Kick-off: agricultural spraying drone

Spraying contractors who treat small, wet or terraced fields want to replace the knapsack sprayer. People should no longer walk through the chemical, and one crew should cover more plots a day. We will offer them a battery-powered multirotor sprayer that travels in a pickup. We plan 300 a year. It is a middle-priced product: cost matters, but so does a season without breakdowns.

Targets
- Carries 10 litres of spray liquid.
- Delivers at least 2 l/min at 3 bar, over a strip at least 3 m wide from 2 m above the crop.
- Hovers at least 7 minutes from full charge with a full tank, keeping a fifth of the charge in reserve.
- Total thrust at least 1.5 times take-off weight, also on run-down packs.
- Works from a clear patch 2.5 m across. Stones and stubble reach 70 mm, and only the landing gear may touch them.
- Folds without tools to 800 x 800 mm and 700 mm high.
- Two people carry it: at most 20 kg with packs and an empty tank.
- Packs are changed without tools and without opening the electronics.
- A damaged arm is replaced in a workshop with hand tools.

It must accept
- The packs that customers already own: 22.2 V, 16 Ah, 195 x 75 x 65 mm, 1.95 kg each. How many is open.
- Standard flat fan spray tips with a 15 mm flange (ISO 8169).

Environment
- Up to 40 °C, strong sun, dust, mud, and drift of pesticide over the whole machine.
- The tank is filled from an open can, without a funnel.

Processes and suppliers are open.

The designer's answer:

**What ten litres asks of the rotors**

I budget 14.7 kg for the machine with packs and an empty tank, so 24.7 kg at take-off. I size the hover at 63 N a rotor on four rotors, or 25.7 kg. Full thrust is 120 N a rotor on run-down packs and 140 N on fresh ones. The 140 N sizes the arms.

**Four rotors or six**

With a 149 mm gap between tips, a 2.5 m patch admits four propellers of 948 mm or six of 734 mm. Four sweep 2.8 m² and six 2.5 m². Six also need two more motors, controllers, arms and hinges. I take four, and accept that one failed rotor brings the machine down. The flight controller must therefore fence in every flight, so far from crew and bystanders that a falling machine can't reach them. The crew must keep the same distance from the patch at take-off and landing. It has to be worked out from height, speed and the push of the three rotors still turning, and may cost strips at the field's edge.

I stop at 770 mm propellers, 650 mm from the centre. That meets the flight time and keeps the arms short. Ideal hover power is 63 x √(63 / (2 x 1.2 x 0.466)) = 473 W a rotor. I allow 695 W at the shaft. At 82% efficiency, four drives and the pump draw about 3.45 kW.

The motor drives directly. It needs 2.25 N m in hover against 2.4 rated, and flat out 4.2 N m on run-down packs and about 4.2 x 140 / 120 = 4.9 on fresh ones, against 5 peak. Its shaft runs in two sealed 6901 bearings.

**Two packs in series**

One pack gives 284 Wh after the reserve, about six minutes even on a machine 2 kg lighter. Two give 568 Wh: 568 / 3,450 = 9.9 minutes. In parallel, board and arm leads would carry twice the current. In series the load is 82 A at the 42 V landing level, within the 110 A of the anti-spark plugs. Full thrust takes about 200 A for seconds, which their heat test must cover.

**Packs on the tank, electronics above**

Packs under the canopy would mean undoing its screws at every landing. I put them in a trough on top of the tank, open to the tail. The crew pulls two plugs, opens two straps, lifts each pack 10 mm over its stop and slides it out.

The tank hangs between two skid loops of 18 x 2 mm aluminium tube, on rails welded across their legs. Apart from the skids, the pump is the lowest part, about 80 mm above the ground.

**Arms that fold past the tank**

Folding the arms straight down loses. The spray tips hang about 280 mm under the arms, and the hinges lie 315 mm from the centre, so the tips would swing into the tank. The arms fold sideways instead, by 130 degrees, with the blades laid back along them.

At 140 N the hinge joint bears 140 x 0.325 = 45.5 N m. A pin and latch would carry that on a few small faces. I use a fluted union sleeve, M42 x 1.5, that draws the two halves together all round. Even if the sleeve took all the bending, its thinnest section, 42.4 mm inside and 46.2 mm under the flutes, would see under 20 MPa, against about 160 for unnotched fatigue. Fork, tongue and sleeve are aluminium 7075-T6, black anodised. A spring pin at one side is the pivot, and its friction holds a folded arm.

**Holding the tubes**

The inner tube is 40 x 37 mm and the outer 35 x 32 mm, both phenolic laminate. At the outer clamp the moment is 140 x 0.515 = 72 N m on a section modulus of 1,683 mm³, so 43 MPa. The laminate's fatigue strength, warm and damp, must be found; carbon and epoxy is the way out.

Each arm lies in two slit clamps 43 mm apart, between a 3 mm and a 2 mm plate. The clamps carry 140 x 558 / 43 = 1.8 kN and 1.7 kN. A screw tip in a drilled hole sets each tube's angle and reach before anything is pinched, so the rotors stand upright without a jig.

**Blades that give way**

Each blade turns on a stainless bush between hub and top plate. It swings back for transport, and flight pulls it straight. I estimate the pull at 2.3 kN at 4,000 rpm and 2.7 kN flat out on fresh packs, still to be tested. The blade's eye then sees 23 MPa before notch and lift; its fatigue life when warm has to be worked out. PTFE washers under a disc spring set the friction, while the screw clamps the plate solidly on the bush's shoulder.

**From tank to crop**

Four 0.6 l/min tips at 3 bar give 2.4 l/min. The bought diaphragm pump is rated 4 l/min and 5 bar. A nozzle hangs under each rotor, where the downwash carries the spray into the crop. Across the line of flight the tips are 919 mm apart, with 110 degree fans. A slot in the bayonet cap holds the tip's flats, so the fan always lies across the line of flight. A sprung diaphragm in each nozzle stops dripping.

Besides the bought parts and hoses, the wetted parts are HDPE, PP, acetal, FKM and, for the 12 mm pipes, TPU. The filler opening is 85 mm, with a basket strainer.

**What 300 a year pays for**

- Clamps, mounts and hubs are milled from 6061-T6. The most numerous runs to 2,400 a year, too few for a casting tool. Pockets get corners that a stout cutter can reach.
- The tank is rotationally moulded, on a cheap tool. It may come out 1% off size, so its neighbours have slots and wide holes.
- The canopy is vacuum formed in ASA, with drafted sides.
- Blades are injection moulded in PA6-GF30, 1,200 a year of each hand. Nozzle bodies and caps are moulded in acetal.
- The frame's two plates and the battery tray are routed; the lids are laser cut.

**Leads and hoses**

Two 12 AWG wires and a signal pair run inside each arm, through the hinge's bore, with slack for the fold. Rubber bungs grip them at both ends. Each arm has a 40 A fuse on the power board. There is no main fuse, because a blown one would drop the aircraft. Liquid runs in 12 mm tube to the first tee, then in 8 mm hose along the legs and under the arms.

**Building and repairing it**

1. Clamps, power board, skids and canopy brackets go on the lower plate.
2. The tank, complete with pump and tray, is lifted between the rails and clipped on.
3. The avionics are taped in, the finished arms slide into their clamps, and the upper plate closes the frame.
4. Nozzles, canopy, propellers and packs follow.

To change an arm, the mechanic removes the canopy, unplugs the lead, frees the hose, backs out one peg screw and loosens two pinch screws.

**Check against the brief**

Keeping people clear of a falling machine is missed: the model below lacks the flight fence, whose distance is still to be worked out, and can't be released without it.

- 10 litres: to be measured; I estimate about 11 litres to the brim.
- 2 l/min at 3 bar: 2.4 by the tips' rating; to be tested with the pump.
- 3 m strip: to be tested.
- 7 minutes: 9.9 calculated; to be tested in flight.
- Thrust 1.5 times weight: 480 N against 242 N is 2.0 by calculation; to be tested. But 4,000 rpm takes 40 of the 42 V: sag and losses must be reckoned in, and may call for a higher KV.
- 2.5 m patch: 2.07 m over the tips fits; landing within the 0.21 m left on each side isn't shown, and may need a more precise satellite antenna.
- 70 mm clearance: met at rest, about 80 mm under the pump; only the skids are lower. How far they give when landing full is still to be calculated.
- Folded size: met, about 690 x 650 mm and 616 mm high, without tools.
- 20 kg: met, 14.7 kg by the budget and about 16.8 by adding up the pieces; see below.
- Spray tips: met, the flange's recess is 15.2 mm. Packs: met, with 198 mm between the stops, once each has its half of the 110 A plug. Tool-free pack change: met. Filling from an open can: met, through the 85 mm opening.
- Arm replacement with hand tools: met.
- Heat, sun, dust, mud and drift: to be tested. The motors are open to spray, so they are bought with sealed bearings and coated windings, at a higher price.
- A season without breakdowns: not shown; it takes an endurance test.
- Middle price: not costed; due before release.

Weak spots:
- **Mass.** Adding up the pieces, wires and hoses gives about 16.8 kg, to be confirmed on the scales. Take-off is then 26.8 kg, the thrust ratio 1.8, the hover about 9 minutes, the hover torque 2.35 N m of 2.4 and the plug current about 87 A of 110. In the thinner air of a 40 °C day the plugs carry 90 A. The motors must bear that torque in a heat test on such a day, or larger ones are needed. The mass would also break any 25 kg class limit; the buyer must say which applies. Plugs rated 90 A would have nothing left for a dirty contact, which could set a pack alight, so both pairs have 8 mm contacts and are rated 110 A, still to be proven by a heat test at 40 °C. Each customer's pack needs the matching half: the machine comes with one for every pack that the customer owns, and a workshop solders it on, one wire at a time so that the pack can't short. The customer's charger then no longer fits the packs, so the machine also comes with the half with pins for each charging lead, and the workshop solders that on too. The model holds only the machine's own two pairs so far.
- **Arm stiffness.** At about 7 GPa, a cantilever of the inner tube's section bends 140 x 515³ / (3 x 7,000 x 33,700) = 27 mm at full thrust, and the thinner outer tube adds to it. The flight controller must cope with that. Carbon and epoxy tube of the same size is the remedy if it can't.
- **Sloshing.** The tank has no baffles, so this needs flight tests.

design.py (build123d, millimetres) builds the pieces and their assembly, and ends with product, the parts list, where each made piece names the folder of its shop programs. Its other words: bodies: what moves as one, the first standing still; joins: how the copies of a body hold; joints: a tree, each at 0 in the pose drawn; stops: copies that meet at the end of a range; couples: gears, screws, belts and cables; order: each copy with the way it comes from, and how far; show: about six seconds of the product at work; comes_out: pulls right out; carries: the load of its use; yearly: how many are made in a year; spec: the ratings, loads, sizes and flows of such a product; drives: what moves each axis; tools: tool points with their payload; balances: it walks, flies, swims or balances; harnesses: wires and cables with their ends, holds and runs, cut to length. Part 1 of 4:

FILE: design.py
"""Ten litre crop spraying quadcopter with sideways folding arms. The filler end points to -y."""
import functools
import math

from build123d import *


CUT = Mode.SUBTRACT
UP = (Align.CENTER, Align.CENTER, Align.MIN)
SIDES = (1, -1)
CORNERS = ((1, 1), (-1, 1), (-1, -1), (1, -1))
PITCH = {3: 0.5, 4: 0.7, 5: 0.8}  # ISO metric coarse
CLEAR = {3: 3.4, 4: 4.5, 5: 5.5}
RUN_OUT = {1.5: 2.25, 3: 3.8}  # from the end of a cap's thread to its floor, by pitch
LEAD_IN = 0.5
BOND_GAP = 0.25  # on the diameter, for epoxy
RUBBER_GRIP = 1  # by which a rubber ring is smaller than its tube

# Skeleton
MOTOR_R = 650
FOLD_R = 315
ARM_Z = 505
ARM_ANGLES = (45, 135, 225, 315)
PROP_ANGLES = (-40, -25, -90, 10)

# Centre frame. A plan is (half width, nose, half width of the nose, tail, half width of the tail).
LOWER_PLAN = (126, 166, 42, 166, 42)
LOWER_CORNER_R = 40
LOWER_T = 3
UPPER_PLAN = (121, 121, 80, 121, 80)
HATCH_PLAN = (76, 76, 42, 76, 42)
UPPER_T = 2
CLAMP_RADII = (92, 135)
CLAMP_T = 10
CLAMP_BELOW, CLAMP_ABOVE = 26, 24
CLAMP_SCREW_Y, CLAMP_PINCH_Y = 17, 27.5
CLAMP_EAR = 8
CLAMP_SLIT = 3
CLAMP_FOOT_TAP, CLAMP_TOP_TAP = 8.2, 7.2
DECK_Z = ARM_Z - CLAMP_BELOW
BELLY_Z = DECK_Z - LOWER_T
UPPER_Z = ARM_Z + CLAMP_ABOVE
LEAD_HOLE = 20
LEAD_HOLES = ((-36, -143), (36, -143), (98, 0))
LAMP_AT = (0, 150)
AERIAL_HOLES = ((18, 152), (28, 152))
LEAD_CLIP_X, LEAD_CLIP_Y, LEAD_POST_L = 20, -108, 30  # the clips that take the pull on the battery plugs
LEAD_CLIP_D, LEAD_CLIP_W, LEAD_CLIP_T, LEAD_CLIP_LEGS, LEAD_CLIP_REACH = 12, 10, 1.2, 2.6, 14

# Canopy: height, plan, corner radius
CANOPY_RIM_Z, CANOPY_TOP_Z = 474, 562
CANOPY_ROWS = (
    (CANOPY_RIM_Z, 130, 170, 44, 170, 44, 44),
    (493, 129, 169, 43.6, 169, 43.6, 44),
    (512, 128, 168, 43.2, 168, 43.2, 44),
    (523, 127, 165, 45, 163, 47, 44),
    (532, 126, 152, 56, 146, 62, 42),
    (538, 122, 141, 62, 130, 73, 40),
    (542, 110, 133, 57, 110, 68, 40),
    (549, 97, 120, 54, 88, 58, 40),
    (558, 87, 101, 57, 66, 56, 40),
    (CANOPY_TOP_Z, 77, 82, 52, 52, 51, 36),
)
CANOPY_WALL = 2
CANOPY_DRAFT = 3
CANOPY_SCREW_Z, CANOPY_HOLE, CANOPY_WASHER_T, CANOPY_WASHER_SET = 491, 4, 1, 0.85
COLLAR_SEAT_D, COLLAR_D, COLLAR_R = 46, 52, 152
BRACKET_T, BRACKET_W, BRACKET_H, BRACKET_FOOT = 1.5, 36, 19, 18

# Antenna mast
MAST_AT = (56, -30)
MAST_D, MAST_BORE, MAST_L, MAST_SEAT_D = 6, 4, 38, 6.1
MAST_GASKET_T, MAST_GASKET_SQUEEZE = 2, 0.6
MAST_FLANGE_D, MAST_FLANGE_T, MAST_SOCKET_L, MAST_PCD = 28, 4, 13, 20
ANTENNA_D, ANTENNA_H = 58, 15
ANTENNA_HOLE = 5  # the lead runs down inside the mast, whose foot is sealed to the roof

# Arms. Stations on the hinge run along the arm from its pin.
INNER_D, INNER_BORE, INNER_L = 40, 37, 192
OUTER_D, OUTER_BORE, OUTER_L = 35, 32, 270
PEG_PLAY = 0.1  # round the screw tips that keep each rotor upright and at its radius
BUNG_T, BUNG_BORE, BUNG_GRIP, BUNG_SETBACK = 5, 9, 0.5, 3  # rubber bungs behind those tips grip the arm's lead
PIN_D, PIN_L, PIN_Y = 5, 20, -14.5  # its ends stay inside the knuckle, which the sleeve slides over
PIN_GRIP = 0.04  # a spring pin, 5.3 when free, whose friction of about 1.2 N m keeps a folded arm where it is put
KNUCKLE_D = 39.85
FORK_GAP, FORK_ROOT, FORK_BORE = 11, -13, 24
FORK_START, FORK_FLANGE, FORK_LAND, FORK_RELIEF, FORK_THREAD, FORK_NOSE = -75, -38, -34, -29, -26, -14
FORK_FLANGE_D = 46
BUTT_X = 10
CABLE_MOUTH = 1.5  # chamfer on the cable way
TONGUE_TIP, TONGUE_FLANGE, TONGUE_END, TONGUE_BORE = -12, 15, 49, 20
TONGUE_T = FORK_GAP - 0.15
LUG_R, LUG_BLEND, CHEEK_R = 5.5, 5, 8
FORK_KEY_X, TONGUE_KEY_X = -65, 39
KEY_HOLE, KEY_SINK = 5.6, 3.25
LOCK_D, LOCK_PITCH = 42, 1.5  # M42 x 1.5
SLEEVE_D, SLEEVE_START, SLEEVE_THREAD_END, SLEEVE_END = 48, -33.5, -13, 25
SLEEVE_BORE, SLEEVE_LIP_BORE = 40, 35.6
RELIEF_D, RING_CORD = 39, 2  # the O-ring that keeps the sleeve from shaking loose
SLEEVE_TRAVEL, SLEEVE_STOP_T = 53, 3
FLUTES, FLUTE_D, FLUTE_DEPTH, FLUTE_START = 12, 10, 0.9, -20
FOLD_ANGLE = 130

# Drive housing, about the point where rotor axis and arm axis cross
MOUNT_D, MOUNT_HALF, MOUNT_WALL, MOUNT_DECK = 90, 21, 2.5, 4
NECK_X, NECK_HALF = -50, 28
SADDLE_L, SADDLE_D, SADDLE_EAR = 44, 41, 7
SPLIT = 0.5  # half the gap of a split clamp
CAP_EAR = 4
SADDLE_SCREWS = [(NECK_X - x, s * 24) for x in (8, 36) for s in SIDES]
SADDLE_PEG_X = NECK_X - 7
CAP_WINDOWS = [(NECK_X - x, 0) for x in (13, 31)]
CAP_WINDOW = (12, 14)
LID_T, LID_PCD, LID_TAP = 2, 79, 8
MOTOR_PCD = 56
PHASE_SLOT_X, PHASE_SLOT = 33, (20, 8)
NECK_BORE = 24
ESC_D, ESC_FLATS, ESC_T, ESC_BOSS_D, ESC_BOSS_T = 68, 52, 16, 46, 4.5
ESC_TABS_X, ESC_TABS_T = 12, 7
LENS_D, LENSES = 5, [(-23, y) for y in (-10, 0, 10)]
COOLING_ZS, COOLING_W, COOLING_DEPTH, COOLING_SPAN, COOLING_END_R = (-14, -8, -2), 3, 1, 60, 20

# Motor 8120, from its mounting face
MOTOR_H = 34
STATOR_D, STATOR_H, STATOR_Z, STATOR_HUB, TEETH, POLES = 81, 20, 7, 32, 36, 42
SHAFT_D, BEARING_D, BEARING_W, BEARING_ZS = 12, 24, 6, (4, 22)  # 6901
PILOT_D, HUB_PCD = 10, 24

# Propeller
PIVOT_R = 30
HUB_T, HUB_END_R, HUB_MID_R, HUB_BOSS_HALF, HUB_PLATE_T = 8, 11, 19, 13, 3
ROOT_D, ROOT_T = 30, 6
# A blade pulls 2.3 kN at 4,000 rpm. Its bush is pressed into the hub and piloted in the plate, which the screw clamps solid on its shoulder.
BUSH_D, BUSH_PILOT_D, BUSH_GRIP, BUSH_PLAY, BUSH_TAP = 10, 7, 0.02, 0.05, 12
BUSH_HEAD_D, BUSH_HEAD_T, BUSH_SINK_D = 12.5, 1.5, 13
WASHER_T, SHIM_T = 1, 0.5
DISC_D, DISC_BORE, DISC_T, DISC_FITTED = 20, 10.2, 0.5, 0.8  # DIN 2093 C 20, 1.15 high when free: presses the washers with 225 N
ROOT_Z, SHIM_Z = WASHER_T + ROOT_T / 2, ROOT_T + 2 * WASHER_T
HUB_GAP = SHIM_Z + SHIM_T + DISC_FITTED
BLADE_LAND = 0.8
BLADE_CONE = 1
# From the pivot: station, leading edge, trailing edge, pitch angle, thickness
BLADE_ROWS = (
    (2, 13, -13, 0, 5.2),
    (24, 14, -15, 0, 5.2),
    (48, 20, -27, 12, 4.9),
    (85, 25, -45, 19, 4.5),
    (135, 25, -41, 15, 4.3),
    (200, 22, -33, 11, 3.8),
    (265, 18, -27, 8.5, 3.1),
    (325, 13, -21, 7, 2.4),
    (355, 3, -17, 6.5, 1.7),
)

# Drop rod and nozzle; the nozzle's sizes run from the axis of its drip valve
ROD_D, ROD_BORE, ROD_L = 16, 13, 190
ROD_FLANGE_D, ROD_FLANGE_T, ROD_FLANGE_L, ROD_SOCKET_D, ROD_STOP, ROD_PCD = 38, 6, 38, 21, 8, 29
ROD_PIN_D, ROD_PIN_L, ROD_PIN_Z = 3, 20, -24  # sets the way that the nozzle faces
NOZZLE_SEAT, NOZZLE_TOP, NOZZLE_BOLT_Z = 12, 36, 25
SPOUT_D, SPOUT_BORE, SPOUT_END = 18, 13, -36
BAYONET_D, BAYONET_R, BAYONET_Z, BAYONET_TURN, BAYONET_DETENT = 5, 11, -26, 60, 0.3  # two lugs on the spout
VALVE_D, VALVE_X, VALVE_THREAD_L = 22, -41, 8  # M22 x 1.5
VALVE_CHAMBER_D, VALVE_SEAT_D, VALVE_BORE, VALVE_NOSE = 16, 8, 4.5, 2
NOZZLE_PITCH = 1.5
INLET_X, INLET_TOP, INLET_BORE, INLET_DEPTH = -18, 28, 11, 13
DIAPHRAGM_T, PLUNGER_T, VALVE_SPRING_D, VALVE_SPRING_L, VALVE_WIRE = 1, 2, 8, 7, 0.7
PLUNGER_D, VALVE_ROOM = 11, 1  # the diaphragm bulges between plunger and rim
GASKET_T, GASKET_SQUEEZE = 3, 0.45
TIP_FLANGE_D, TIP_D, TIP_FLATS = 15, 12, 8  # ISO 8169 spray tip
TIP_FLANGE_T, STRAINER_FLANGE_T = 3, 2
RECESS_MOUTH, RECESS_FLOOR = TIP_FLANGE_D + 0.6, TIP_FLANGE_D + 0.2  # for the strainer's flange in the spout and the tip's in the cap

# Skids
SKID_D, SKID_WALL, SKID_BEND_R = 18, 2, 50
SKID_SPLAY, SKID_RAKE = 22, 18
HIP_X, HIP_Y, SKID_END_Y = 104, 122, 30
SOCKET_W, SOCKET_L, SOCKET_DROP = 32, 38, 15
LEG_BOLT_HOLE = 5.1  # close on its M5 bolt, which keeps the skid from splaying further
SOCKET_TAP = 9
SOCKET_SCREWS = [(sx * 11.5, sy * 13) for sx, sy in CORNERS]
SOCKET_Y = SKID_END_Y + SOCKET_L / 2
FOOT_D, FOOT_L, FOOT_Y = 28, 30, 180
HIP_Z = BELLY_Z - SOCKET_DROP
SKID_DROP = (HIP_Z - FOOT_D / 2) / math.cos(math.radians(SKID_SPLAY))
RAIL_D, RAIL_WALL, RAIL_Z = 16, 1.5, 280
RAIL_DROP = (HIP_Z - RAIL_Z) / math.cos(math.radians(SKID_SPLAY))
RAIL_X = HIP_X + RAIL_DROP * math.sin(math.radians(SKID_SPLAY))
RAIL_HALF = HIP_Y + RAIL_DROP * math.tan(math.radians(SKID_RAKE))
CLIP_Y, CLIP_W, CLIP_T, CLIP_D, CLIP_SCREW_X, CLIP_REACH = 55, 14, 5, 22, 14, 42

# Tank. Its facets lie TANK_EDGE_R outside these rows: height, plan.
TANK_EDGE_R, TANK_WALL = 12, 3
TANK_BELT_Z = 284
TANK_ROWS = (
    (162, 52, 125, 44, 132, 46),
    (245, 138, 225, 60, 148, 90),
    (TANK_BELT_Z, 143, 255, 52, 155, 93),
    (309, 136, 178, 84, 148, 89),
)
TANK_TAPERS = (1.8, 1.5)  # length over width of the cut corners, nose and tail
TANK_FLOOR_Z = TANK_ROWS[0][0] - TANK_EDGE_R
TROUGH_Z, TROUGH_HALF, TROUGH_FRONT = 286, 90, -128
SCOOP_R, SCOOP_AT = 47, (0, -240, 219)
FILLER_TILT, FILLER_AT = 18, (0, -202, 314)
FILLER_D, FILLER_H, FILLER_NECK_L, FILLER_BORE = 100, 18, 17.5, 85  # M100 x 3
SUMP_Y, SUMP_D, SUMP_H, SUMP_NECK_L, SUMP_BORE = -85, 48, 21, 19, 36  # M48 x 3
THREAD_EASE = {VALVE_D: 0.1, LOCK_D: 0.2, SUMP_D: 0.2, FILLER_D: 0.25}  # by which a turned outside thread is under size: room for coat and heat
NECK_PITCH, NECK_NOSE, NECK_CHAMFER, NECK_PILOT_WALL = 3, 2, 1, 2
NECK_FLANGE, NECK_FLANGE_T, NECK_GROOVE = 4, 2, 3
LIP_W, LIP_H = 1.5, 1  # narrow, so that a hand squeezes the gasket
CAP_GASKET_T, CAP_GASKET_SQUEEZE = 3, 0.5
CAP_WALL = 3
VENT_AT, VENT_D = (26, 14), 8
STEP_W, STEP_FRONT, STEP_Z = 92, -172, 164  # the pad for a height sensor under the nose
FLANK_GROOVE, FLANK_GROOVE_R, FLANK_GROOVE_DEPTH = ((0.15, 35), (0.75, -5)), 14, 3.5  # its ends: share of the way up the flank, y
CHANNEL_HALF, CHANNEL_R, CHANNEL_DEPTH = 66, 30, 6  # lead the straps under the tray
INSERT_D, INSERT_L, INSERT_FLANGE, INSERT_POCKET = 7, 9, 2, 10.5  # melted into moulded pockets that leave room under them
SPARE_INSERTS = [(s * x, y, z) for x, y, z in ((29, STEP_FRONT + 17, STEP_Z), (42, -25, TANK_FLOOR_Z)) for s in SIDES]
CLIP_SLOT, PUMP_PLATE_HOLE, TRAY_HOLE = 8.5, 6, 6.5  # room for a moulding that is 1% off size
TANK_WASHER_T = 1  # ISO 7093 M4
LEDGE_Z = RAIL_Z - SPLIT + INSERT_FLANGE
CLIP_INSERTS = [(sx * (RAIL_X - CLIP_REACH), sy * CLIP_Y) for sx, sy in CORNERS]

# Pump and plumbing
PUMP_Y, PUMP_PLATE_T = 70, 5
PUMP_PLATE_HOLES = [(sx * 42, sy * 42) for sx, sy in CORNERS]
PUMP_FEET = [(sx * 35, sy * 18) for sx, sy in CORNERS]
PUMP_D, PUMP_DROP, PUMP_PORT_Y = 58, 32, 40
PIPE_D, PIPE_BORE, PIPE_L, DELIVERY_L = 12, 8, 56, 100
HOSE_D = 8
PIPE_STOP, PIPE_REACH, HOSE_REACH = 10, 30, 24  # from a fitting's middle to the tube's end, and to its mouth
OUTLET_D, OUTLET_PITCH, OUTLET_L, OUTLET_DROP = 13.16, 1.337, 7, 17.5  # G1/4
PIPE_X = PIPE_L + 2 * PIPE_STOP

# Battery and electronics
PACK_SIZE = (75, 195, 65)
TRAY_SIZE = (160, 238, 2)
MAT_SIZE = (146, 186, 1)
PACK_STOP_SIZE, PACK_STOP_X, PACK_STOP_Y, PACK_STOP_FLOOR, PACK_STOP_SINK_D = (110, 20, 8), 45, 109, 3, 14.5
TRAY_HOLES = [(sx * PACK_STOP_X, sy * PACK_STOP_Y) for sx, sy in CORNERS]
PLUG_SIZE, PLUG_NOSE, PLUG_GRIP = (30, 15, 30), 14, 0.04  # 8 mm contacts, 110 A
PLUG_PITCH = 12
PLUGS_AT = (((-18, -145, 412), 14), ((54, -145, 422), 18))  # where each pair meets, and its lean
STRAP_Y, STRAP_W, STRAP_T = 50, 20, 1.5
BOARD_PLAN, BOARD_T, STANDOFF_L, STANDOFF_FLATS = (64, 80, 38, 80, 38), 2, 8, 5.5
BOARD_HOLES = [(sx * 32, sy * 72) for sx, sy in CORNERS]
PAD_SIZE = (26, 38, 3)
CONTROLLER_SIZE, POWER_SIZE, RECEIVER_SIZE = (40, 54, 18), (32, 44, 14), (28, 44, 13)
POWER_AT, RECEIVER_AT = (-19, 116), (19, 116)
VOLTS, DRIVE_AMPS, PUMP_AMPS, MODULE_AMPS = 44.4, 20.2, 1, 0.2  # hovering with a full tank: 695 W at each shaft, 82% efficient, on packs run down to 42 V

# Sockets of the power board
DRIVE_SOCKETS = [(sx * 44, sy * 20) for sx, sy in CORNERS]
SIGNAL_SOCKETS = [(sx * 30, sy * 42) for sx, sy in CORNERS]
BATTERY_PADS, BATTERY_PAD_HOLE = [(x, -62) for x in (-21, -7, 7, 21)], 5.6
PUMP_SOCKET, MODULE_SOCKET, SPRAY_SOCKET, OUTPUT_SOCKET = (56, 0), (-14, 62), (42, 0), (-50, 0)
OUTPUT_NETS = ("M2", "M1", "PUMP", "FLOW", "+5V", "GND", "M4", "M3")


def sin(angle):
    return math.sin(math.radians(angle))


def cos(angle):
    return math.cos(math.radians(angle))


def tan(angle):
    return math.tan(math.radians(angle))


def on_circle(diameter, count=4, start=45):
    return [(diameter / 2 * cos(start + k * 360 / count), diameter / 2 * sin(start + k * 360 / count)) for k in range(count)]


def plan_corners(half, nose, nose_half, tail, tail_half, tapers=(1, 1)):
    """An oblong with cut corners, anticlockwise from the nose."""
    right = [(nose_half, -nose), (half, (half - nose_half) * tapers[0] - nose), (half, tail - (half - tail_half) * tapers[1]), (tail_half, tail)]
    return right + [(-x, y) for x, y in reversed(right)]


def plan(sizes, radius, z=0):
    with BuildSketch(Plane.XY.offset(z)) as outline:
        Polygon(*plan_corners(*sizes), align=None)
        fillet(outline.vertices(), radius)
    return outline.sketch


def section(*points, plane=Plane.XZ):
    """A half section to revolve: (radius, z) about Z, or (x, radius) about X."""
    with BuildSketch(plane) as outline:
        Polygon(*points, align=None)
    return outline.sketch


def barrel(diameter, start, end, end_diameter=None, mode=Mode.ADD):
    """A cylinder or cone between two points, in the part that is being built."""
    way = Vector(end) - Vector(start)
    with Locations(Plane(start, z_dir=way)):
        if end_diameter is None:
            Cylinder(diameter / 2, way.length, align=UP, mode=mode)
        else:
            Cone(diameter / 2, end_diameter / 2, way.length, align=UP, mode=mode)


def holes(diameter, places, z0, z1):
    for x, y in places:
        barrel(diameter, (x, y, z0), (x, y, z1), mode=CUT)


def blind_taps(size, places, z0, z1):
    """Threads from z0 to z1, drilled three pitches further."""
    holes(size, places, z0, z1)
    holes(size - PITCH[size], places, z0, z1 + math.copysign(3 * PITCH[size], z1 - z0))


def ring(outside, bore, length):
    with BuildPart() as part:
        with BuildSketch():
            Circle(outside / 2)
            Circle(bore / 2, mode=CUT)
        extrude(amount=length)
    return part.part


def on_radius(vertices, radius):
    return vertices.filter_by(lambda v: abs(math.hypot(v.X, v.Y) - radius) < 0.01)


# ---- Centre frame


def clamp_holes(offset):
    return [(r * cos(a) - s * offset * sin(a), r * sin(a) + s * offset * cos(a)) for a in ARM_ANGLES for r in CLAMP_RADII for s in SIDES]


SOCKETS_AT = [(sx * HIP_X, sy * SOCKET_Y) for sx, sy in CORNERS]
SOCKET_HOLES = [(x + dx, y + dy) for x, y in SOCKETS_AT for dx, dy in SOCKET_SCREWS]
PLATE_SCREWS = clamp_holes(CLAMP_SCREW_Y)
ROOT_PEGS = on_circle(2 * CLAMP_RADII[0])
LEAD_POSTS = [(-s * (LEAD_CLIP_X + LEAD_CLIP_REACH), LEAD_CLIP_Y) for s in SIDES]
LOWER_HOLES = {CLEAR[3]: SOCKET_HOLES + BOARD_HOLES, CLEAR[4]: [*PLATE_SCREWS, *ROOT_PEGS, *LEAD_POSTS, *AERIAL_HOLES]}
PINCH_SCREWS = clamp_holes(CLAMP_PINCH_Y)[::2]
LAMP_HOLE = 9


def make_lower_plate():
    with BuildPart() as plate:
        extrude(plan(LOWER_PLAN, LOWER_CORNER_R), LOWER_T)
        for diameter, places in LOWER_HOLES.items():
            holes(diameter, places, 0, LOWER_T)
        holes(LEAD_HOLE, LEAD_HOLES, 0, LOWER_T)
        holes(LAMP_HOLE, [LAMP_AT], 0, LOWER_T)
    return plate.part


def make_upper_plate():
    with BuildPart() as plate:
        extrude(plan(UPPER_PLAN, 20), UPPER_T)
        extrude(plan(HATCH_PLAN, 20), UPPER_T, mode=CUT)
        holes(CLEAR[4], PLATE_SCREWS, 0, UPPER_T)
        holes(CLEAR[4], PINCH_SCREWS, 0, UPPER_T)  # let a key down to each pinch screw
    return plate.part


def make_arm_clamp():
    """A slit block on a wider foot; the tube runs along x."""
    with BuildPart() as clamp:
        with BuildSketch(Plane.YZ) as outline:
            Circle(CLAMP_ABOVE - 0.5)
            with Locations((0, CLAMP_ABOVE)):
                Rectangle(42, CLAMP_ABOVE + CLAMP_BELOW, align=(Align.CENTER, Align.MAX))
            with Locations((0, -CLAMP_BELOW)):
                Rectangle(54, 4, align=(Align.CENTER, Align.MIN))
            Rectangle(CLAMP_PINCH_Y + 4.5, 2 * CLAMP_EAR, align=(Align.MIN, Align.CENTER))
            fillet(outline.vertices(), 1.6)
            Circle(INNER_D / 2, mode=CUT)
        extrude(amount=CLAMP_T / 2, both=True)
        chamfer(clamp.edges().filter_by(GeomType.CIRCLE).filter_by(lambda e: abs(e.radius - INNER_D / 2) < 0.01), LEAD_IN)
        Box(CLAMP_T, INNER_D, CLAMP_SLIT, align=(Align.CENTER, Align.MIN, Align.CENTER), mode=CUT)
        holes(CLEAR[4], [(0, CLAMP_PINCH_Y)], 0, CLAMP_EAR)
        holes(4, [(0, CLAMP_PINCH_Y)], 0, -CLAMP_EAR)
        holes(4, [(0, 0)], 0, -CLAMP_BELOW)
        screws = [(0, s * CLAMP_SCREW_Y) for s in SIDES]
        blind_taps(4, screws, CLAMP_ABOVE, CLAMP_ABOVE - CLAMP_TOP_TAP)
        blind_taps(4, screws, -CLAMP_BELOW, CLAMP_FOOT_TAP - CLAMP_BELOW)
    return clamp.part


def eased(rows):
    """The rows with their corners cut, so that a loft through them doesn't ripple."""
    between = [tuple(u + (v - u) * share for u, v in zip(a, b)) for a, b in zip(rows, rows[1:]) for share in (0.25, 0.75)]
    return [rows[0], *between, rows[-1]]


@functools.cache
def canopy_body(wall=0):
    """The canopy's outside, or with a wall the room under it."""
    rows = [(z, w, f, (f + fw) / 2**0.5, b, (b + bw) / 2**0.5, r) for z, w, f, fw, b, bw, r in eased(CANOPY_ROWS)]
    levels = []
    for k, (z, *reaches, radius) in enumerate(rows):
        below, above = rows[max(k - 1, 0)], rows[min(k + 1, len(rows) - 1)]
        slopes = [(u - v) / (above[0] - below[0]) for u, v in zip(below[1:], above[1:])]
        w, f, fd, b, bd = (reach - wall * (math.hypot(1, m) - m) for reach, m in zip(reaches, slopes))
        levels.append(plan((w, f, fd * 2**0.5 - f, b, bd * 2**0.5 - b), radius - (reaches[0] - w), z - wall))
    with BuildPart() as body:
        loft(levels)
    return body.part


CANOPY_SCREW_X = CANOPY_ROWS[0][1] - (CANOPY_SCREW_Z - CANOPY_RIM_Z) * tan(CANOPY_DRAFT)
CANOPY_SCREWS = [Plane((sx * CANOPY_SCREW_X, sy * SOCKET_Y, CANOPY_SCREW_Z), z_dir=(sx * cos(CANOPY_DRAFT), 0, sin(CANOPY_DRAFT))) for sx, sy in CORNERS]


def arch(width, drop, plane):
    """Round above the arm's axis and straight for drop below it."""
    with BuildSketch(plane) as outline:
        Circle(width / 2)
        Rectangle(width, drop, align=(Align.CENTER, Align.MAX))
    return outline.sketch


def make_canopy():
    with BuildPart() as canopy:
        add(canopy_body())
        add(canopy_body(CANOPY_WALL), mode=CUT)
        for angle in ARM_ANGLES:
            across = Plane((0, 0, ARM_Z), x_dir=(-sin(angle), cos(angle), 0), z_dir=(cos(angle), sin(angle), 0))
            extrude(arch(COLLAR_SEAT_D, 40, across), COLLAR_R + 10, mode=CUT)
        for seat in CANOPY_SCREWS:
            barrel(CANOPY_HOLE, seat.origin + seat.z_dir * 5, seat.origin - seat.z_dir * 5, mode=CUT)
        holes(CANOPY_HOLE, MAST_SCREWS, CANOPY_TOP_Z - 5, CANOPY_TOP_Z + 1)
        holes(ANTENNA_HOLE, [MAST_AT], CANOPY_TOP_Z - 5, CANOPY_TOP_Z + 1)
    return canopy.part


BRACKET_X = CANOPY_SCREW_X + (CANOPY_SCREW_Z - DECK_Z) * tan(CANOPY_DRAFT) - CANOPY_WALL
BRACKET_HOLES = [(HIP_X + x - BRACKET_X, y) for x, y in SOCKET_SCREWS if x > 0]
BRACKET_NUT_H = (CANOPY_SCREW_Z - DECK_Z - CANOPY_WALL * sin(CANOPY_DRAFT)) / cos(CANOPY_DRAFT)
CLINCH_HOLE = 4.2


def make_canopy_bracket():
    """An angle that leans with the canopy's side; the origin is its heel."""
    lean, inward = Vector(-sin(CANOPY_DRAFT), cos(CANOPY_DRAFT)), Vector(-cos(CANOPY_DRAFT), -sin(CANOPY_DRAFT))
    throat = Vector(-BRACKET_T * tan(45 + CANOPY_DRAFT / 2), BRACKET_T)
    with BuildPart() as bracket:
        with BuildSketch(Plane.XZ) as outline:
            Polygon((-BRACKET_FOOT, 0), (0, 0), lean * BRACKET_H, lean * BRACKET_H + inward * BRACKET_T, throat, (-BRACKET_FOOT, BRACKET_T), align=None)
            fillet(outline.vertices().sort_by_distance((0, 0))[0], 2 * BRACKET_T)
            fillet(outline.vertices().sort_by_distance(throat)[0], BRACKET_T)
        extrude(amount=BRACKET_W / 2, both=True)
        holes(CLEAR[3], BRACKET_HOLES, 0, BRACKET_T)
        with Locations(Rot(0, -CANOPY_DRAFT, 0) * Pos(0, 0, BRACKET_NUT_H) * Rot(0, 90, 0)):
            Cylinder(CLINCH_HOLE / 2, 4 * BRACKET_T, mode=CUT)
    return bracket.part


COLLAR_T = 4


def make_arm_collar():
    """Closes the canopy's notch round an arm, which runs along x."""
    with BuildPart() as collar:
        extrude(arch(COLLAR_D, ARM_Z - CANOPY_RIM_Z, Plane.YZ), COLLAR_T)
        fillet(collar.faces().sort_by(Axis.X)[-1].edges(), 2)
        extrude(arch(COLLAR_SEAT_D, ARM_Z - CANOPY_RIM_Z, Plane.YZ), -COLLAR_T)
        barrel(INNER_D - RUBBER_GRIP, (-COLLAR_T, 0, 0), (COLLAR_T, 0, 0), mode=CUT)
    return collar.part


MAST_HOLES = on_circle(MAST_PCD, 3, 0)
MAST_SCREWS = [(MAST_AT[0] + x, MAST_AT[1] + y) for x, y in MAST_HOLES]
MAST_FLANGE_PROFILE = ((MAST_FLANGE_D / 2, 0), (MAST_FLANGE_D / 2, MAST_FLANGE_T), (6, MAST_FLANGE_T), (5, MAST_SOCKET_L))


def make_mast_flange():
    """One is the mast's foot, one the antenna's seat."""
    with BuildPart() as flange:
        revolve(section((MAST_SEAT_D / 2, 0), *MAST_FLANGE_PROFILE, (MAST_SEAT_D / 2 + LEAD_IN, MAST_SOCKET_L), (MAST_SEAT_D / 2, MAST_SOCKET_L - LEAD_IN)))
        holes(3, MAST_HOLES, 0, MAST_FLANGE_T)
    return flange.part


def make_mast_gasket():
    with BuildPart() as gasket:
        add(ring(MAST_FLANGE_D, MAST_D + 4, MAST_GASKET_T))
        holes(CLEAR[3], MAST_HOLES, 0, MAST_GASKET_T)
    return gasket.part


def make_mast():
    return ring(MAST_D, MAST_BORE, MAST_L)


def make_power_board():
    with BuildPart() as board:
        with BuildSketch():
            Polygon(*plan_corners(*BOARD_PLAN), align=None)
        extrude(amount=BOARD_T)
        holes(3.2, BOARD_HOLES, 0, BOARD_T)
        holes(BATTERY_PAD_HOLE, BATTERY_PADS, 0, BOARD_T)
    return board.part


def make_foam_pad():
    with BuildPart() as pad:
        with BuildSketch():
            RectangleRounded(*PAD_SIZE[:2], 3)
        extrude(amount=PAD_SIZE[2])
    return pad.part


# ---- Arms, along x from the hinge pin

ROOT_PEG_X, TIP_PEG_X = CLAMP_RADII[0] - FOLD_R, MOTOR_R + SADDLE_PEG_X - FOLD_R


def arm_tube(outside, bore, start, end, key_x, peg, peg_x):
    with BuildPart() as tube:
        barrel(outside, (start, 0, 0), (end, 0, 0))
        barrel(bore, (start, 0, 0), (end, 0, 0), mode=CUT)
        barrel(KEY_HOLE, (key_x, -outside, 0), (key_x, outside, 0), mode=CUT)
        holes(peg + PEG_PLAY, [(peg_x, 0)], 0, -outside)
    return tube.part


def make_inner_tube():
    return arm_tube(INNER_D, INNER_BORE, FORK_FLANGE - INNER_L, FORK_FLANGE, FORK_KEY_X, 4, ROOT_PEG_X)


def make_outer_tube():
    return arm_tube(OUTER_D, OUTER_BORE, TONGUE_FLANGE, TONGUE_FLANGE + OUTER_L, TONGUE_KEY_X, 3, TIP_PEG_X)


def make_root_bung():
    return ring(INNER_BORE + BUNG_GRIP, BUNG_BORE, BUNG_T)


def make_tip_bung():
    return ring(OUTER_BORE + BUNG_GRIP, BUNG_BORE, BUNG_T)


def key_seats(x, tube_d):
    """Seats of two M3 screws whose heads key the bonded tube and lie flush with it."""
    barrel(3, (x, -tube_d, 0), (x, tube_d, 0), mode=CUT)
    for s in SIDES:
        barrel(KEY_HOLE, (x, s * (tube_d / 2 - KEY_SINK), 0), (x, s * tube_d, 0), mode=CUT)


FORK_SPIGOT_R, TONGUE_SPIGOT_R = (INNER_BORE - BOND_GAP) / 2, (OUTER_BORE - BOND_GAP) / 2
FORK_TAIL = ((FORK_START, FORK_SPIGOT_R - 1), (FORK_START + 1, FORK_SPIGOT_R), (FORK_FLANGE, FORK_SPIGOT_R), (FORK_FLANGE, FORK_FLANGE_D / 2 - 1), (FORK_FLANGE + 1, FORK_FLANGE_D / 2), (FORK_LAND, FORK_FLANGE_D / 2))
FORK_HEAD = ((FORK_THREAD, LOCK_D / 2), (FORK_NOSE - 1, LOCK_D / 2), (FORK_NOSE, KNUCKLE_D / 2), (BUTT_X - LEAD_IN, KNUCKLE_D / 2), (BUTT_X, KNUCKLE_D / 2 - LEAD_IN))
FORK_MOUTH = ((BUTT_X, FORK_BORE / 2 + CABLE_MOUTH), (BUTT_X - CABLE_MOUTH, FORK_BORE / 2))
PIN_SPOT_D, PIN_SPOT_Z = PIN_D + 0.5, PIN_L / 2 + 0.5
CHEEK_CENTRE = (BUTT_X - CHEEK_R, PIN_Y + 1)


def make_hinge_fork():
    ring_seat = ((FORK_LAND, LOCK_D / 2), (FORK_RELIEF, LOCK_D / 2), (FORK_RELIEF, RELIEF_D / 2), (FORK_THREAD, RELIEF_D / 2))
    with BuildPart() as fork:
        revolve(section((FORK_START, FORK_BORE / 2 + 2), *FORK_TAIL, *ring_seat, *FORK_HEAD, *FORK_MOUTH, (FORK_START + 4, FORK_BORE / 2)), Axis.X)
        with Locations((FORK_ROOT, 0, 0)):
            Box(LOCK_D, LOCK_D, FORK_GAP, align=(Align.MIN, Align.CENTER, Align.CENTER), mode=CUT)
        with BuildSketch():  # the cheeks are round about the pin, where the tongue's flange swings past
            with Locations(CHEEK_CENTRE):
                Rectangle(20, 10, align=(Align.MIN, Align.MAX))
                Circle(CHEEK_R, mode=CUT)
        extrude(amount=LOCK_D, both=True, mode=CUT)
        holes(PIN_D, [(0, PIN_Y)], -LOCK_D, LOCK_D)
        holes(PIN_SPOT_D, [(0, PIN_Y)], PIN_SPOT_Z, LOCK_D)
        key_seats(FORK_KEY_X, INNER_D)
    return fork.part


TONGUE_TAIL = ((TONGUE_FLANGE - LEAD_IN, KNUCKLE_D / 2), (TONGUE_FLANGE, KNUCKLE_D / 2 - LEAD_IN), (TONGUE_FLANGE, TONGUE_SPIGOT_R), (TONGUE_END - 1, TONGUE_SPIGOT_R), (TONGUE_END, TONGUE_SPIGOT_R - 1))
TONGUE_MOUTH = ((TONGUE_TIP, TONGUE_BORE / 2 + CABLE_MOUTH), (TONGUE_TIP + CABLE_MOUTH, TONGUE_BORE / 2))


def make_hinge_tongue():
    """The cable way parts the tongue into a lug for the pin and a key that takes shear and twist."""
    with BuildPart() as tongue:
        revolve(section(*reversed(TONGUE_MOUTH), (TONGUE_TIP, KNUCKLE_D / 2), *TONGUE_TAIL, (TONGUE_END, TONGUE_BORE / 2 + 2), (TONGUE_END - 4, TONGUE_BORE / 2)), Axis.X)
        with Locations(*[(BUTT_X, 0, s * (TONGUE_T / 2 + 10)) for s in SIDES]):
            Box(LOCK_D, LOCK_D, 20, align=(Align.MAX, Align.CENTER, Align.CENTER), mode=CUT)
        with BuildSketch():  # the lug is round where the cable wraps it
            Rectangle(20, LOCK_D, align=(Align.MAX, Align.MAX))
            with Locations((0, PIN_Y)):
                Circle(LUG_R, mode=CUT)
            with Locations((0, PIN_Y + LUG_R + LUG_BLEND)):
                Circle(LUG_BLEND)
        extrude(amount=LOCK_D, both=True, mode=CUT)
        holes(PIN_D, [(0, PIN_Y)], -LOCK_D, LOCK_D)
        key_seats(TONGUE_KEY_X, OUTER_D)
    return tongue.part


SLEEVE_OUTSIDE = ((SLEEVE_START, SLEEVE_D / 2 - 1), (SLEEVE_START + 1, SLEEVE_D / 2), (TONGUE_FLANGE - 1, SLEEVE_D / 2), (SLEEVE_END, 20))
SLEEVE_RELIEF_D, SLEEVE_RELIEF_W = LOCK_D + 0.4, 3
SLEEVE_THREAD_START, SLEEVE_RELIEF_END = FORK_THREAD + LEAD_IN, SLEEVE_THREAD_END + SLEEVE_RELIEF_W
SLEEVE_MOUTH = ((SLEEVE_START, SLEEVE_RELIEF_D / 2 + LEAD_IN), (SLEEVE_START + LEAD_IN, SLEEVE_RELIEF_D / 2), (SLEEVE_THREAD_START, SLEEVE_RELIEF_D / 2))  # squeezes the O-ring by 15% for the last 3.7 turns
SLEEVE_RAMP = ((SLEEVE_RELIEF_END, SLEEVE_RELIEF_D / 2), (SLEEVE_RELIEF_END + (SLEEVE_RELIEF_D - SLEEVE_BORE) / 2 / tan(30), SLEEVE_BORE / 2))  # lifts it onto the knuckle
FLUTE_PCD = SLEEVE_D + FLUTE_D - 2 * FLUTE_DEPTH


def make_lock_sleeve():
    lip = ((SLEEVE_END, SLEEVE_LIP_BORE / 2), (TONGUE_FLANGE, SLEEVE_LIP_BORE / 2), (TONGUE_FLANGE, SLEEVE_BORE / 2), *reversed(SLEEVE_RAMP))
    thread = ((SLEEVE_THREAD_END, SLEEVE_RELIEF_D / 2), (SLEEVE_THREAD_END, LOCK_D / 2), (SLEEVE_THREAD_START, LOCK_D / 2))
    with BuildPart() as sleeve:
        revolve(section(*SLEEVE_OUTSIDE, *lip, *thread, *reversed(SLEEVE_MOUTH)), Axis.X)
        with BuildSketch(Plane.YZ.offset(FLUTE_START)):
            with PolarLocations(FLUTE_PCD / 2, FLUTES, 15):
                Circle(FLUTE_D / 2)
        extrude(amount=SLEEVE_END - FLUTE_START, mode=CUT)
    return sleeve.part


def make_sleeve_stop():
    # Keeps the loosened sleeve off the hose's tie
    return ring(OUTER_D + 5, OUTER_D - RUBBER_GRIP, SLEEVE_STOP_T)


# ---- Drives


def split_ring(outside, bore, width, ear, radius, plane, side=1):
    """Half a clamp ring with an ear at each side, on one side of the split."""
    with BuildSketch(plane) as outline:
        Circle(outside / 2)
        Rectangle(width, 2 * (SPLIT + ear))
        fillet(on_radius(outline.vertices(), outside / 2), radius)
        Circle(bore / 2, mode=CUT)
        with Locations((0, side * (SPLIT + outside / 2))):
            Rectangle(width, outside, mode=Mode.INTERSECT)
    return outline.sketch


COOLING_PATH_R = MOUNT_D / 2 - COOLING_DEPTH + COOLING_END_R


def make_motor_mount():
    """Carries the motor, houses its controller, and ends in the lower half of the tube clamp."""
    with BuildPart() as mount:
        with BuildSketch() as outline:
            Circle(MOUNT_D / 2)
            Rectangle(-NECK_X, 2 * NECK_HALF, align=(Align.MAX, Align.CENTER))
            fillet(on_radius(outline.vertices(), MOUNT_D / 2).filter_by(lambda v: v.X < 0), 10)
        extrude(amount=MOUNT_HALF, both=True)
        extrude(split_ring(SADDLE_D, OUTER_D, 2 * NECK_HALF, SADDLE_EAR, 6.5, Plane.YZ.offset(NECK_X), -1), SADDLE_L, dir=(-1, 0, 0))
        keel, flank = (SADDLE_D / 2 - MOUNT_HALF * cos(30)) / sin(30), (SADDLE_D / 2 * sin(30), -SADDLE_D / 2 * cos(30))  # a flat for the peg's head
        extrude(section((-keel, -MOUNT_HALF), (keel, -MOUNT_HALF), flank, (-flank[0], flank[1]), plane=Plane.YZ.offset(NECK_X)), SADDLE_L, dir=(-1, 0, 0))
        with BuildSketch(*[Plane.XY.offset(z) for z in COOLING_ZS]):
            SlotArc(Edge.make_circle(COOLING_PATH_R, start_angle=-COOLING_SPAN / 2, end_angle=COOLING_SPAN / 2), 2 * COOLING_END_R)
        extrude(amount=COOLING_W, mode=CUT)
        with BuildSketch(Plane.XY.offset(-MOUNT_HALF)) as pocket:
            Circle(MOUNT_D / 2 - MOUNT_WALL)
            with Locations(on_circle(LID_PCD)):
                Circle(4, mode=CUT)
            offset(amount=-8.5)
            offset(amount=8.5)
        extrude(amount=2 * MOUNT_HALF - MOUNT_DECK, mode=CUT)
        with BuildSketch():
            with Locations((PHASE_SLOT_X, 0)):
                SlotOverall(*PHASE_SLOT, rotation=90)
        extrude(amount=MOUNT_HALF, mode=CUT)
        barrel(NECK_BORE, (NECK_X, 0, 0), (0, 0, 0), mode=CUT)
        holes(CLEAR[4], on_circle(MOTOR_PCD), 0, MOUNT_HALF)
        blind_taps(3, on_circle(LID_PCD), -MOUNT_HALF, LID_TAP - MOUNT_HALF)
        holes(3, [*SADDLE_SCREWS, (SADDLE_PEG_X, 0)], 0, -MOUNT_HALF)
    return mount.part


def mount_cap_section():
    return split_ring(SADDLE_D, OUTER_D, 2 * NECK_HALF, CAP_EAR, 0.8, Plane.YZ.offset(NECK_X))


def make_mount_cap():
    with BuildPart() as cap:
        extrude(mount_cap_section(), SADDLE_L, dir=(-1, 0, 0))
        with BuildSketch():
            with Locations(CAP_WINDOWS):
                RectangleRounded(*CAP_WINDOW, 4)
        extrude(amount=SADDLE_D, mode=CUT)
        holes(CLEAR[3], SADDLE_SCREWS, 0, SADDLE_D)
    return cap.part


def make_mount_lid():
    with BuildPart() as lid:
        Cylinder(MOUNT_D / 2, LID_T, align=UP)
        holes(CLEAR[3], on_circle(LID_PCD) + on_circle(ROD_PCD), 0, LID_T)
        holes(LENS_D + 0.5, LENSES, 0, LID_T)
        holes(2.5, [(PHASE_SLOT_X, 0)], 0, LID_T)  # drain
    return lid.part


ESC_Z = MOUNT_HALF - MOUNT_DECK - ESC_BOSS_T - ESC_T


def make_speed_controller():
    """Its heat plate reaches between the motor screws to the deck; phase tabs and the lenses of its position lamp are underneath."""
    with BuildPart() as case:
        with BuildSketch():
            Circle(ESC_D / 2)
            Rectangle(ESC_FLATS, ESC_D + 2, mode=Mode.INTERSECT)
        extrude(amount=ESC_T)
        Cylinder(ESC_BOSS_D / 2, ESC_T + ESC_BOSS_T, align=UP)
        with Locations((ESC_TABS_X, 0, 0)):
            Box(8, 18, ESC_TABS_T, align=(Align.MAX, Align.CENTER, Align.MAX))
        for x, y in LENSES:
            barrel(LENS_D, (x, y, 0), (x, y, -ESC_Z - MOUNT_HALF - LID_T - 1))
        fillet(case.edges().group_by(Axis.Z)[0], 1)
    return case.part


def make_motor_base():
    with BuildPart() as base:
        Cylinder(MOUNT_D / 2, 4, align=UP)
        revolve(section((MOUNT_D / 2 - 2, 0), (MOUNT_D / 2, 0), (MOUNT_D / 2, STATOR_Z - 1), (MOUNT_D / 2 - 2, STATOR_Z - 1)))
        Cylinder(STATOR_HUB / 2, BEARING_ZS[1] + BEARING_W, align=UP)
        with Locations(on_circle(MOTOR_PCD)):
            Cylinder(3.5, STATOR_Z, align=UP)
        holes(BEARING_D - 3, [(0, 0)], 0, MOTOR_H)
        holes(BEARING_D, [(0, 0)], 0, BEARING_ZS[0] + BEARING_W)
        holes(BEARING_D, [(0, 0)], BEARING_ZS[1], MOTOR_H)
        holes(4, on_circle(MOTOR_PCD), 0, STATOR_Z)
    return base.part


def make_motor_stator():
    with BuildPart() as stator:
        with BuildSketch(Plane.XY.offset(STATOR_Z)):
            Circle(31.5)
            with PolarLocations(STATOR_D / 2 - 5, TEETH):
                Rectangle(10, 2.6)
            with PolarLocations(22.5, 8, 22.5):
                Circle(4.5, mode=CUT)
            Circle(STATOR_HUB / 2, mode=CUT)
        extrude(amount=STATOR_H)
    return stator.part


def make_motor_windings():
    with BuildPart() as windings:
        revolve(section((32, STATOR_Z - 2.5), (39.5, STATOR_Z - 2.5), (39.5, STATOR_Z + STATOR_H + 2.5), (32, STATOR_Z + STATOR_H + 2.5)))
        chamfer(windings.edges().filter_by(GeomType.CIRCLE), 1.2)
        add(make_motor_stator(), mode=CUT)
    return windings.part


MAGNET_BACK_R = STATOR_D / 2 + 2.7


def make_motor_magnets():
    with BuildPart() as magnets:
        with BuildSketch(Plane.XY.offset(STATOR_Z)):
            Circle(MAGNET_BACK_R)
            Circle(STATOR_D / 2 + 0.5, mode=CUT)
            with PolarLocations(STATOR_D / 2, POLES):
                Rectangle(4, 1, mode=CUT)
        extrude(amount=STATOR_H)
    return magnets.part


def make_motor_bell():
    """The bell with its shaft, which a shoulder and a collar keep in the bearings."""
    rim, roof, top = MOUNT_D / 2, MOTOR_H - 3, BEARING_ZS[1] + BEARING_W
    shaft = ((0, 1), (7.5, 1), (7.5, BEARING_ZS[0]), (SHAFT_D / 2, BEARING_ZS[0]), (SHAFT_D / 2, top), (7.5, top), (7.5, top + 0.5), (17, top + 0.5), (20, roof))
    shell = ((MAGNET_BACK_R, roof), (MAGNET_BACK_R, STATOR_Z), (rim, STATOR_Z), (rim, MOTOR_H - 2), (rim - 1.5, MOTOR_H - 0.5), (22, MOTOR_H - 0.5), (21, MOTOR_H))
    pilot = ((PILOT_D / 2 - 0.02, MOTOR_H), (PILOT_D / 2 - 0.02, MOTOR_H + 3.5), (PILOT_D / 2 - LEAD_IN, MOTOR_H + 4), (0, MOTOR_H + 4))
    with BuildPart() as bell:
        revolve(section(*shaft, *shell, *pilot))
        with BuildSketch(Plane.XY.offset(roof - 2.5)):  # cooling slots
            with PolarLocations(rim - 2, 8):
                Rectangle(8, 18)
        extrude(amount=2, mode=CUT)
        holes(3, on_circle(HUB_PCD), top, MOTOR_H)
    return bell.part


def make_bearing_inner():
    return ring(15.8, SHAFT_D, BEARING_W)


def make_bearing_outer():
    return ring(BEARING_D, 15.9, BEARING_W)


def hub_outline():
    """A lozenge tangent to the round middle and the two round ends."""
    angle = math.degrees(math.acos((HUB_MID_R - HUB_END_R) / PIVOT_R))
    with BuildSketch() as outline:
        Polygon((HUB_MID_R / cos(angle), 0), (0, HUB_MID_R / sin(angle)), (-HUB_MID_R / cos(angle), 0), (0, -HUB_MID_R / sin(angle)), align=None)
        fillet(outline.vertices().filter_by(lambda v: abs(v.Y) < 0.01), HUB_END_R)
        fillet(outline.vertices().filter_by(lambda v: abs(v.X) < 0.01), HUB_MID_R)
    return outline.sketch


PIVOTS = [(s * PIVOT_R, 0) for s in SIDES]


def make_prop_hub():
    with BuildPart() as hub:
        extrude(hub_outline(), HUB_T + HUB_GAP)
        with Locations(*[(s * (HUB_BOSS_HALF + 20), 0, HUB_T) for s in SIDES]):
            Box(40, 40, HUB_GAP, align=UP, mode=CUT)
        holes(PILOT_D, [(0, 0)], 0, HUB_T + HUB_GAP)
        barrel(PILOT_D + 2 * LEAD_IN, (0, 0, 0), (0, 0, LEAD_IN), PILOT_D, CUT)
        holes(CLEAR[3], on_circle(HUB_PCD), 0, HUB_T + HUB_GAP)
        holes(BUSH_D, PIVOTS, 0, HUB_T)
        holes(BUSH_SINK_D, PIVOTS, 0, BUSH_HEAD_T)
    return hub.part


def make_hub_plate():
    with BuildPart() as plate:
        extrude(hub_outline(), HUB_PLATE_T)
        holes(CLEAR[3], on_circle(HUB_PCD), 0, HUB_PLATE_T)
        holes(CLEAR[5], [(0, 0)], 0, HUB_PLATE_T)
        holes(BUSH_PILOT_D, PIVOTS, 0, HUB_PLATE_T)
    return plate.part


BUSH_TOP = HUB_GAP + HUB_PLATE_T - 0.2
BUSH_PILOT_R, BUSH_JOURNAL_R, BUSH_SEAT_R = (BUSH_PILOT_D - BUSH_PLAY) / 2, (BUSH_D - BUSH_PLAY) / 2, (BUSH_D + BUSH_GRIP) / 2
BUSH_PROFILE = (
    (BUSH_PILOT_R - 0.2, BUSH_TOP), (BUSH_PILOT_R, BUSH_TOP - 0.2), (BUSH_PILOT_R, HUB_GAP), (BUSH_JOURNAL_R, HUB_GAP), (BUSH_JOURNAL_R, 0),
    (BUSH_SEAT_R, -LEAD_IN), (BUSH_SEAT_R, BUSH_HEAD_T - HUB_T), (BUSH_HEAD_D / 2, BUSH_HEAD_T - HUB_T), (BUSH_HEAD_D / 2, -HUB_T),
)


def make_blade_bush():
    """The blade's pivot pin; z = 0 is the hub's face."""
    with BuildPart() as bush:
        revolve(section((0, BUSH_TOP), *BUSH_PROFILE, (0, -HUB_T)))
        holes(5 - PITCH[5], [(0, 0)], -HUB_T, BUSH_TOP)
        holes(5, [(0, 0)], BUSH_TOP - BUSH_TAP, BUSH_TOP)
    return bush.part


def blade_point(row, hand, share, side):
    """A point of the aerofoil, share of the chord behind the leading edge: side 1 on top, -1 below, 0 on the camber line."""
    x, lead, trail, pitch, thick = row
    y = lead + (trail - lead) * share
    camber = 0.16 * (lead - trail) * share * (1 - share) * min(pitch / 12, 1)
    fullness = math.sin(math.pi * share**0.65) ** 0.8 if 0 < share < 1 else 0
    middle = y * tan(pitch) + camber + max(x - BLADE_ROWS[1][0], 0) * tan(BLADE_CONE)
    return (x, hand * y, middle + side * (BLADE_LAND + (thick - BLADE_LAND) * fullness) / 2)


CHORD_SHARES = (0, 0.08, 0.2, 0.35, 0.55, 0.78, 1)


def aerofoil(row, hand):
    top, bottom = ([blade_point(row, hand, share, side) for share in CHORD_SHARES] for side in SIDES)
    with BuildLine() as outline:
        Spline(*top)
        Line(top[-1], bottom[-1])
        Spline(*reversed(bottom))
        Line(bottom[0], top[0])
    return Face(outline.wire())


def blade(hand):
    with BuildPart() as part:
        loft([aerofoil(row, hand) for row in eased(BLADE_ROWS)])
        revolve(section((0, -ROOT_T / 2), (ROOT_D / 2 - 0.2, -ROOT_T / 2), (ROOT_D / 2, -1), (ROOT_D / 2, 1), (ROOT_D / 2 - 0.2, ROOT_T / 2), (0, ROOT_T / 2), plane=Plane.XZ.rotated((0, 0, 180))))
        holes(BUSH_D + 0.2, [(0, 0)], -ROOT_T, ROOT_T)
    return part.part


def make_blade_ccw():
    return blade(1)


def make_blade_cw():
    return blade(-1)

# ---- Drop rods and nozzles

ROD_FLANGE_PROFILE = ((ROD_FLANGE_D / 2, 0), (ROD_FLANGE_D / 2, -ROD_FLANGE_T), (ROD_SOCKET_D / 2 + 1, -ROD_FLANGE_T), (ROD_SOCKET_D / 2, -ROD_FLANGE_T - 3), (ROD_SOCKET_D / 2, 1 - ROD_FLANGE_L), (ROD_SOCKET_D / 2 - 1, -ROD_FLANGE_L))
ROD_FLANGE_HOLES = on_circle(ROD_PCD, start=0)
ROD_SEAT_R = (ROD_D + BOND_GAP) / 2
ROD_FLANGE_BORE = ((ROD_SEAT_R + LEAD_IN, -ROD_FLANGE_L), (ROD_SEAT_R, LEAD_IN - ROD_FLANGE_L), (ROD_SEAT_R, -ROD_STOP), (ROD_BORE / 2, -ROD_STOP))


def make_rod_flange():
    with BuildPart() as flange:
        revolve(section(*ROD_FLANGE_PROFILE, *ROD_FLANGE_BORE, (ROD_BORE / 2, 0)))
        holes(3, ROD_FLANGE_HOLES, 0, -ROD_FLANGE_T)
        barrel(ROD_PIN_D, (0, -ROD_D, ROD_PIN_Z), (0, ROD_D, ROD_PIN_Z), mode=CUT)
    return flange.part


ROD_HOLES = ((CLEAR[3], NOZZLE_BOLT_Z - NOZZLE_SEAT), (ROD_PIN_D, ROD_L + ROD_STOP + ROD_PIN_Z))


def make_drop_rod():
    with BuildPart() as rod:
        add(ring(ROD_D, ROD_BORE, ROD_L))
        for diameter, z in ROD_HOLES:
            barrel(diameter, (0, -ROD_D, z), (0, ROD_D, z), mode=CUT)
    return rod.part


NOZZLE_BOLT_HALF = 12.5
VALVE_CAP_X = VALVE_X + VALVE_NOSE + VALVE_THREAD_L
VALVE_FLOOR_X = INLET_X + 3.5
STRAINER_SEAT_Z = SPOUT_END + STRAINER_FLANGE_T


def nozzle_cores():
    """The hollows of the nozzle body by the way they open. Liquid runs from the inlet round the seat, under the diaphragm, and down the spout."""
    with BuildPart() as top:
        barrel(ROD_D + 0.2, (0, 0, NOZZLE_SEAT), (0, 0, NOZZLE_TOP), ROD_D + 0.65)
        barrel(INLET_BORE - 0.25, (INLET_X, 0, INLET_TOP - INLET_DEPTH), (INLET_X, 0, INLET_TOP), INLET_BORE)
        barrel(VALVE_BORE - 0.2, (INLET_X, 0, 6), (INLET_X, 0, INLET_TOP - INLET_DEPTH), VALVE_BORE)
    with BuildPart() as bottom:
        barrel(RECESS_MOUTH, (0, 0, SPOUT_END), (0, 0, STRAINER_SEAT_Z), RECESS_FLOOR)
        barrel(SPOUT_BORE, (0, 0, STRAINER_SEAT_Z), (0, 0, NOZZLE_SEAT - 3), SPOUT_BORE - 0.8)
        fillet(bottom.edges().sort_by(Axis.Z)[-1], 2)
    with BuildPart() as side:
        barrel(VALVE_CHAMBER_D, (VALVE_X, 0, 0), (VALVE_FLOOR_X, 0, 0), VALVE_CHAMBER_D - 0.5)
        barrel(VALVE_SEAT_D, (VALVE_X, 0, 0), (VALVE_FLOOR_X, 0, 0), VALVE_SEAT_D + 0.5, CUT)
        barrel(VALVE_BORE, (VALVE_X, 0, 0), (-4, 0, 0), VALVE_BORE - 0.7)
    return {"+Z": top.part, "-Z": bottom.part, "-X": side.part}


def nozzle_outside():
    with BuildPart() as body:
        barrel(SPOUT_D, (0, 0, SPOUT_END), (0, 0, NOZZLE_SEAT))
        barrel(BAYONET_D, (0, -BAYONET_R, BAYONET_Z), (0, BAYONET_R, BAYONET_Z))
        barrel(ROD_SOCKET_D, (0, 0, NOZZLE_SEAT - 3), (0, 0, NOZZLE_TOP))
        barrel(VALVE_D, (VALVE_X + VALVE_NOSE, 0, 0), (VALVE_CAP_X, 0, 0))
        barrel(VALVE_D - 2, (VALVE_X, 0, 0), (VALVE_FLOOR_X + 2.5, 0, 0))
        barrel(10, (VALVE_FLOOR_X, 0, 0), (0, 0, 0))
        barrel(INLET_BORE + 4.5, (INLET_X, 0, INLET_TOP - INLET_DEPTH - 2.5), (INLET_X, 0, INLET_TOP))
        barrel(VALVE_BORE + 5, (INLET_X, 0, 0), (INLET_X, 0, INLET_TOP))
        for s in SIDES:
            barrel(8.4, (0, 0, NOZZLE_BOLT_Z), (0, s * NOZZLE_BOLT_HALF, NOZZLE_BOLT_Z), 8)
    return body.part


def make_nozzle_body():
    with BuildPart() as body:
        add(nozzle_outside())
        for core in nozzle_cores().values():
            add(core, mode=CUT)
        barrel(CLEAR[3], (0, -ROD_D, NOZZLE_BOLT_Z), (0, ROD_D, NOZZLE_BOLT_Z), mode=CUT)
    return body.part


def grip_ribs(radius, count, size, z0, z1):
    """Tapered ribs round a cap, from its rim at z0 toward its crown."""
    for x, y in on_circle(2 * radius, count, 0):
        barrel(size, (x, y, z0), (x, y, z1), 0.7 * size)


def cap_bore(thread_d, pitch, rim, floor, threaded):
    """A drafted bore at the tapping size; the thread, which is chased after moulding, runs out short of the floor."""
    draft = abs(floor - rim) * tan(0.55)
    barrel(thread_d - pitch + draft, (0, 0, rim), (0, 0, floor), thread_d - pitch - draft, CUT)
    if threaded:
        holes(thread_d, [(0, 0)], rim, floor - math.copysign(RUN_OUT[pitch], floor - rim))


GASKET_SEAT_Z = SPOUT_END - (GASKET_T - GASKET_SQUEEZE)
TIP_SEAT_Z = GASKET_SEAT_Z - TIP_FLANGE_T
NOZZLE_CAP_RIM, NOZZLE_CAP_CROWN, NOZZLE_CAP_R, WING_R, WING_H = BAYONET_Z + 7, TIP_SEAT_Z - 2.5, 13, 19, 15
CAP_LOCKED = 90 + BAYONET_TURN / 2  # from the valve's axis to the middle of the cap's windows


def bayonet_window(turn):
    """A lug enters at the +y end, rides under the ramp and clicks into its seat at the -y end, where the gasket keeps it."""
    seat, sill = BAYONET_Z + BAYONET_D / 2, BAYONET_Z - BAYONET_D / 2 - 0.6
    end = BAYONET_R * sin(BAYONET_TURN / 2) + BAYONET_D / 2 * cos(BAYONET_TURN / 2) + 0.1
    track = ((-end, sill), (end, sill), (end, seat + 0.8), (2, seat + 0.8), (-3.2, seat - BAYONET_DETENT), (-4, seat), (-end, seat))
    with BuildPart() as window:
        extrude(section(*track, plane=Plane.YZ.rotated((0, 0, turn))), WING_R + 25)
    return window.part
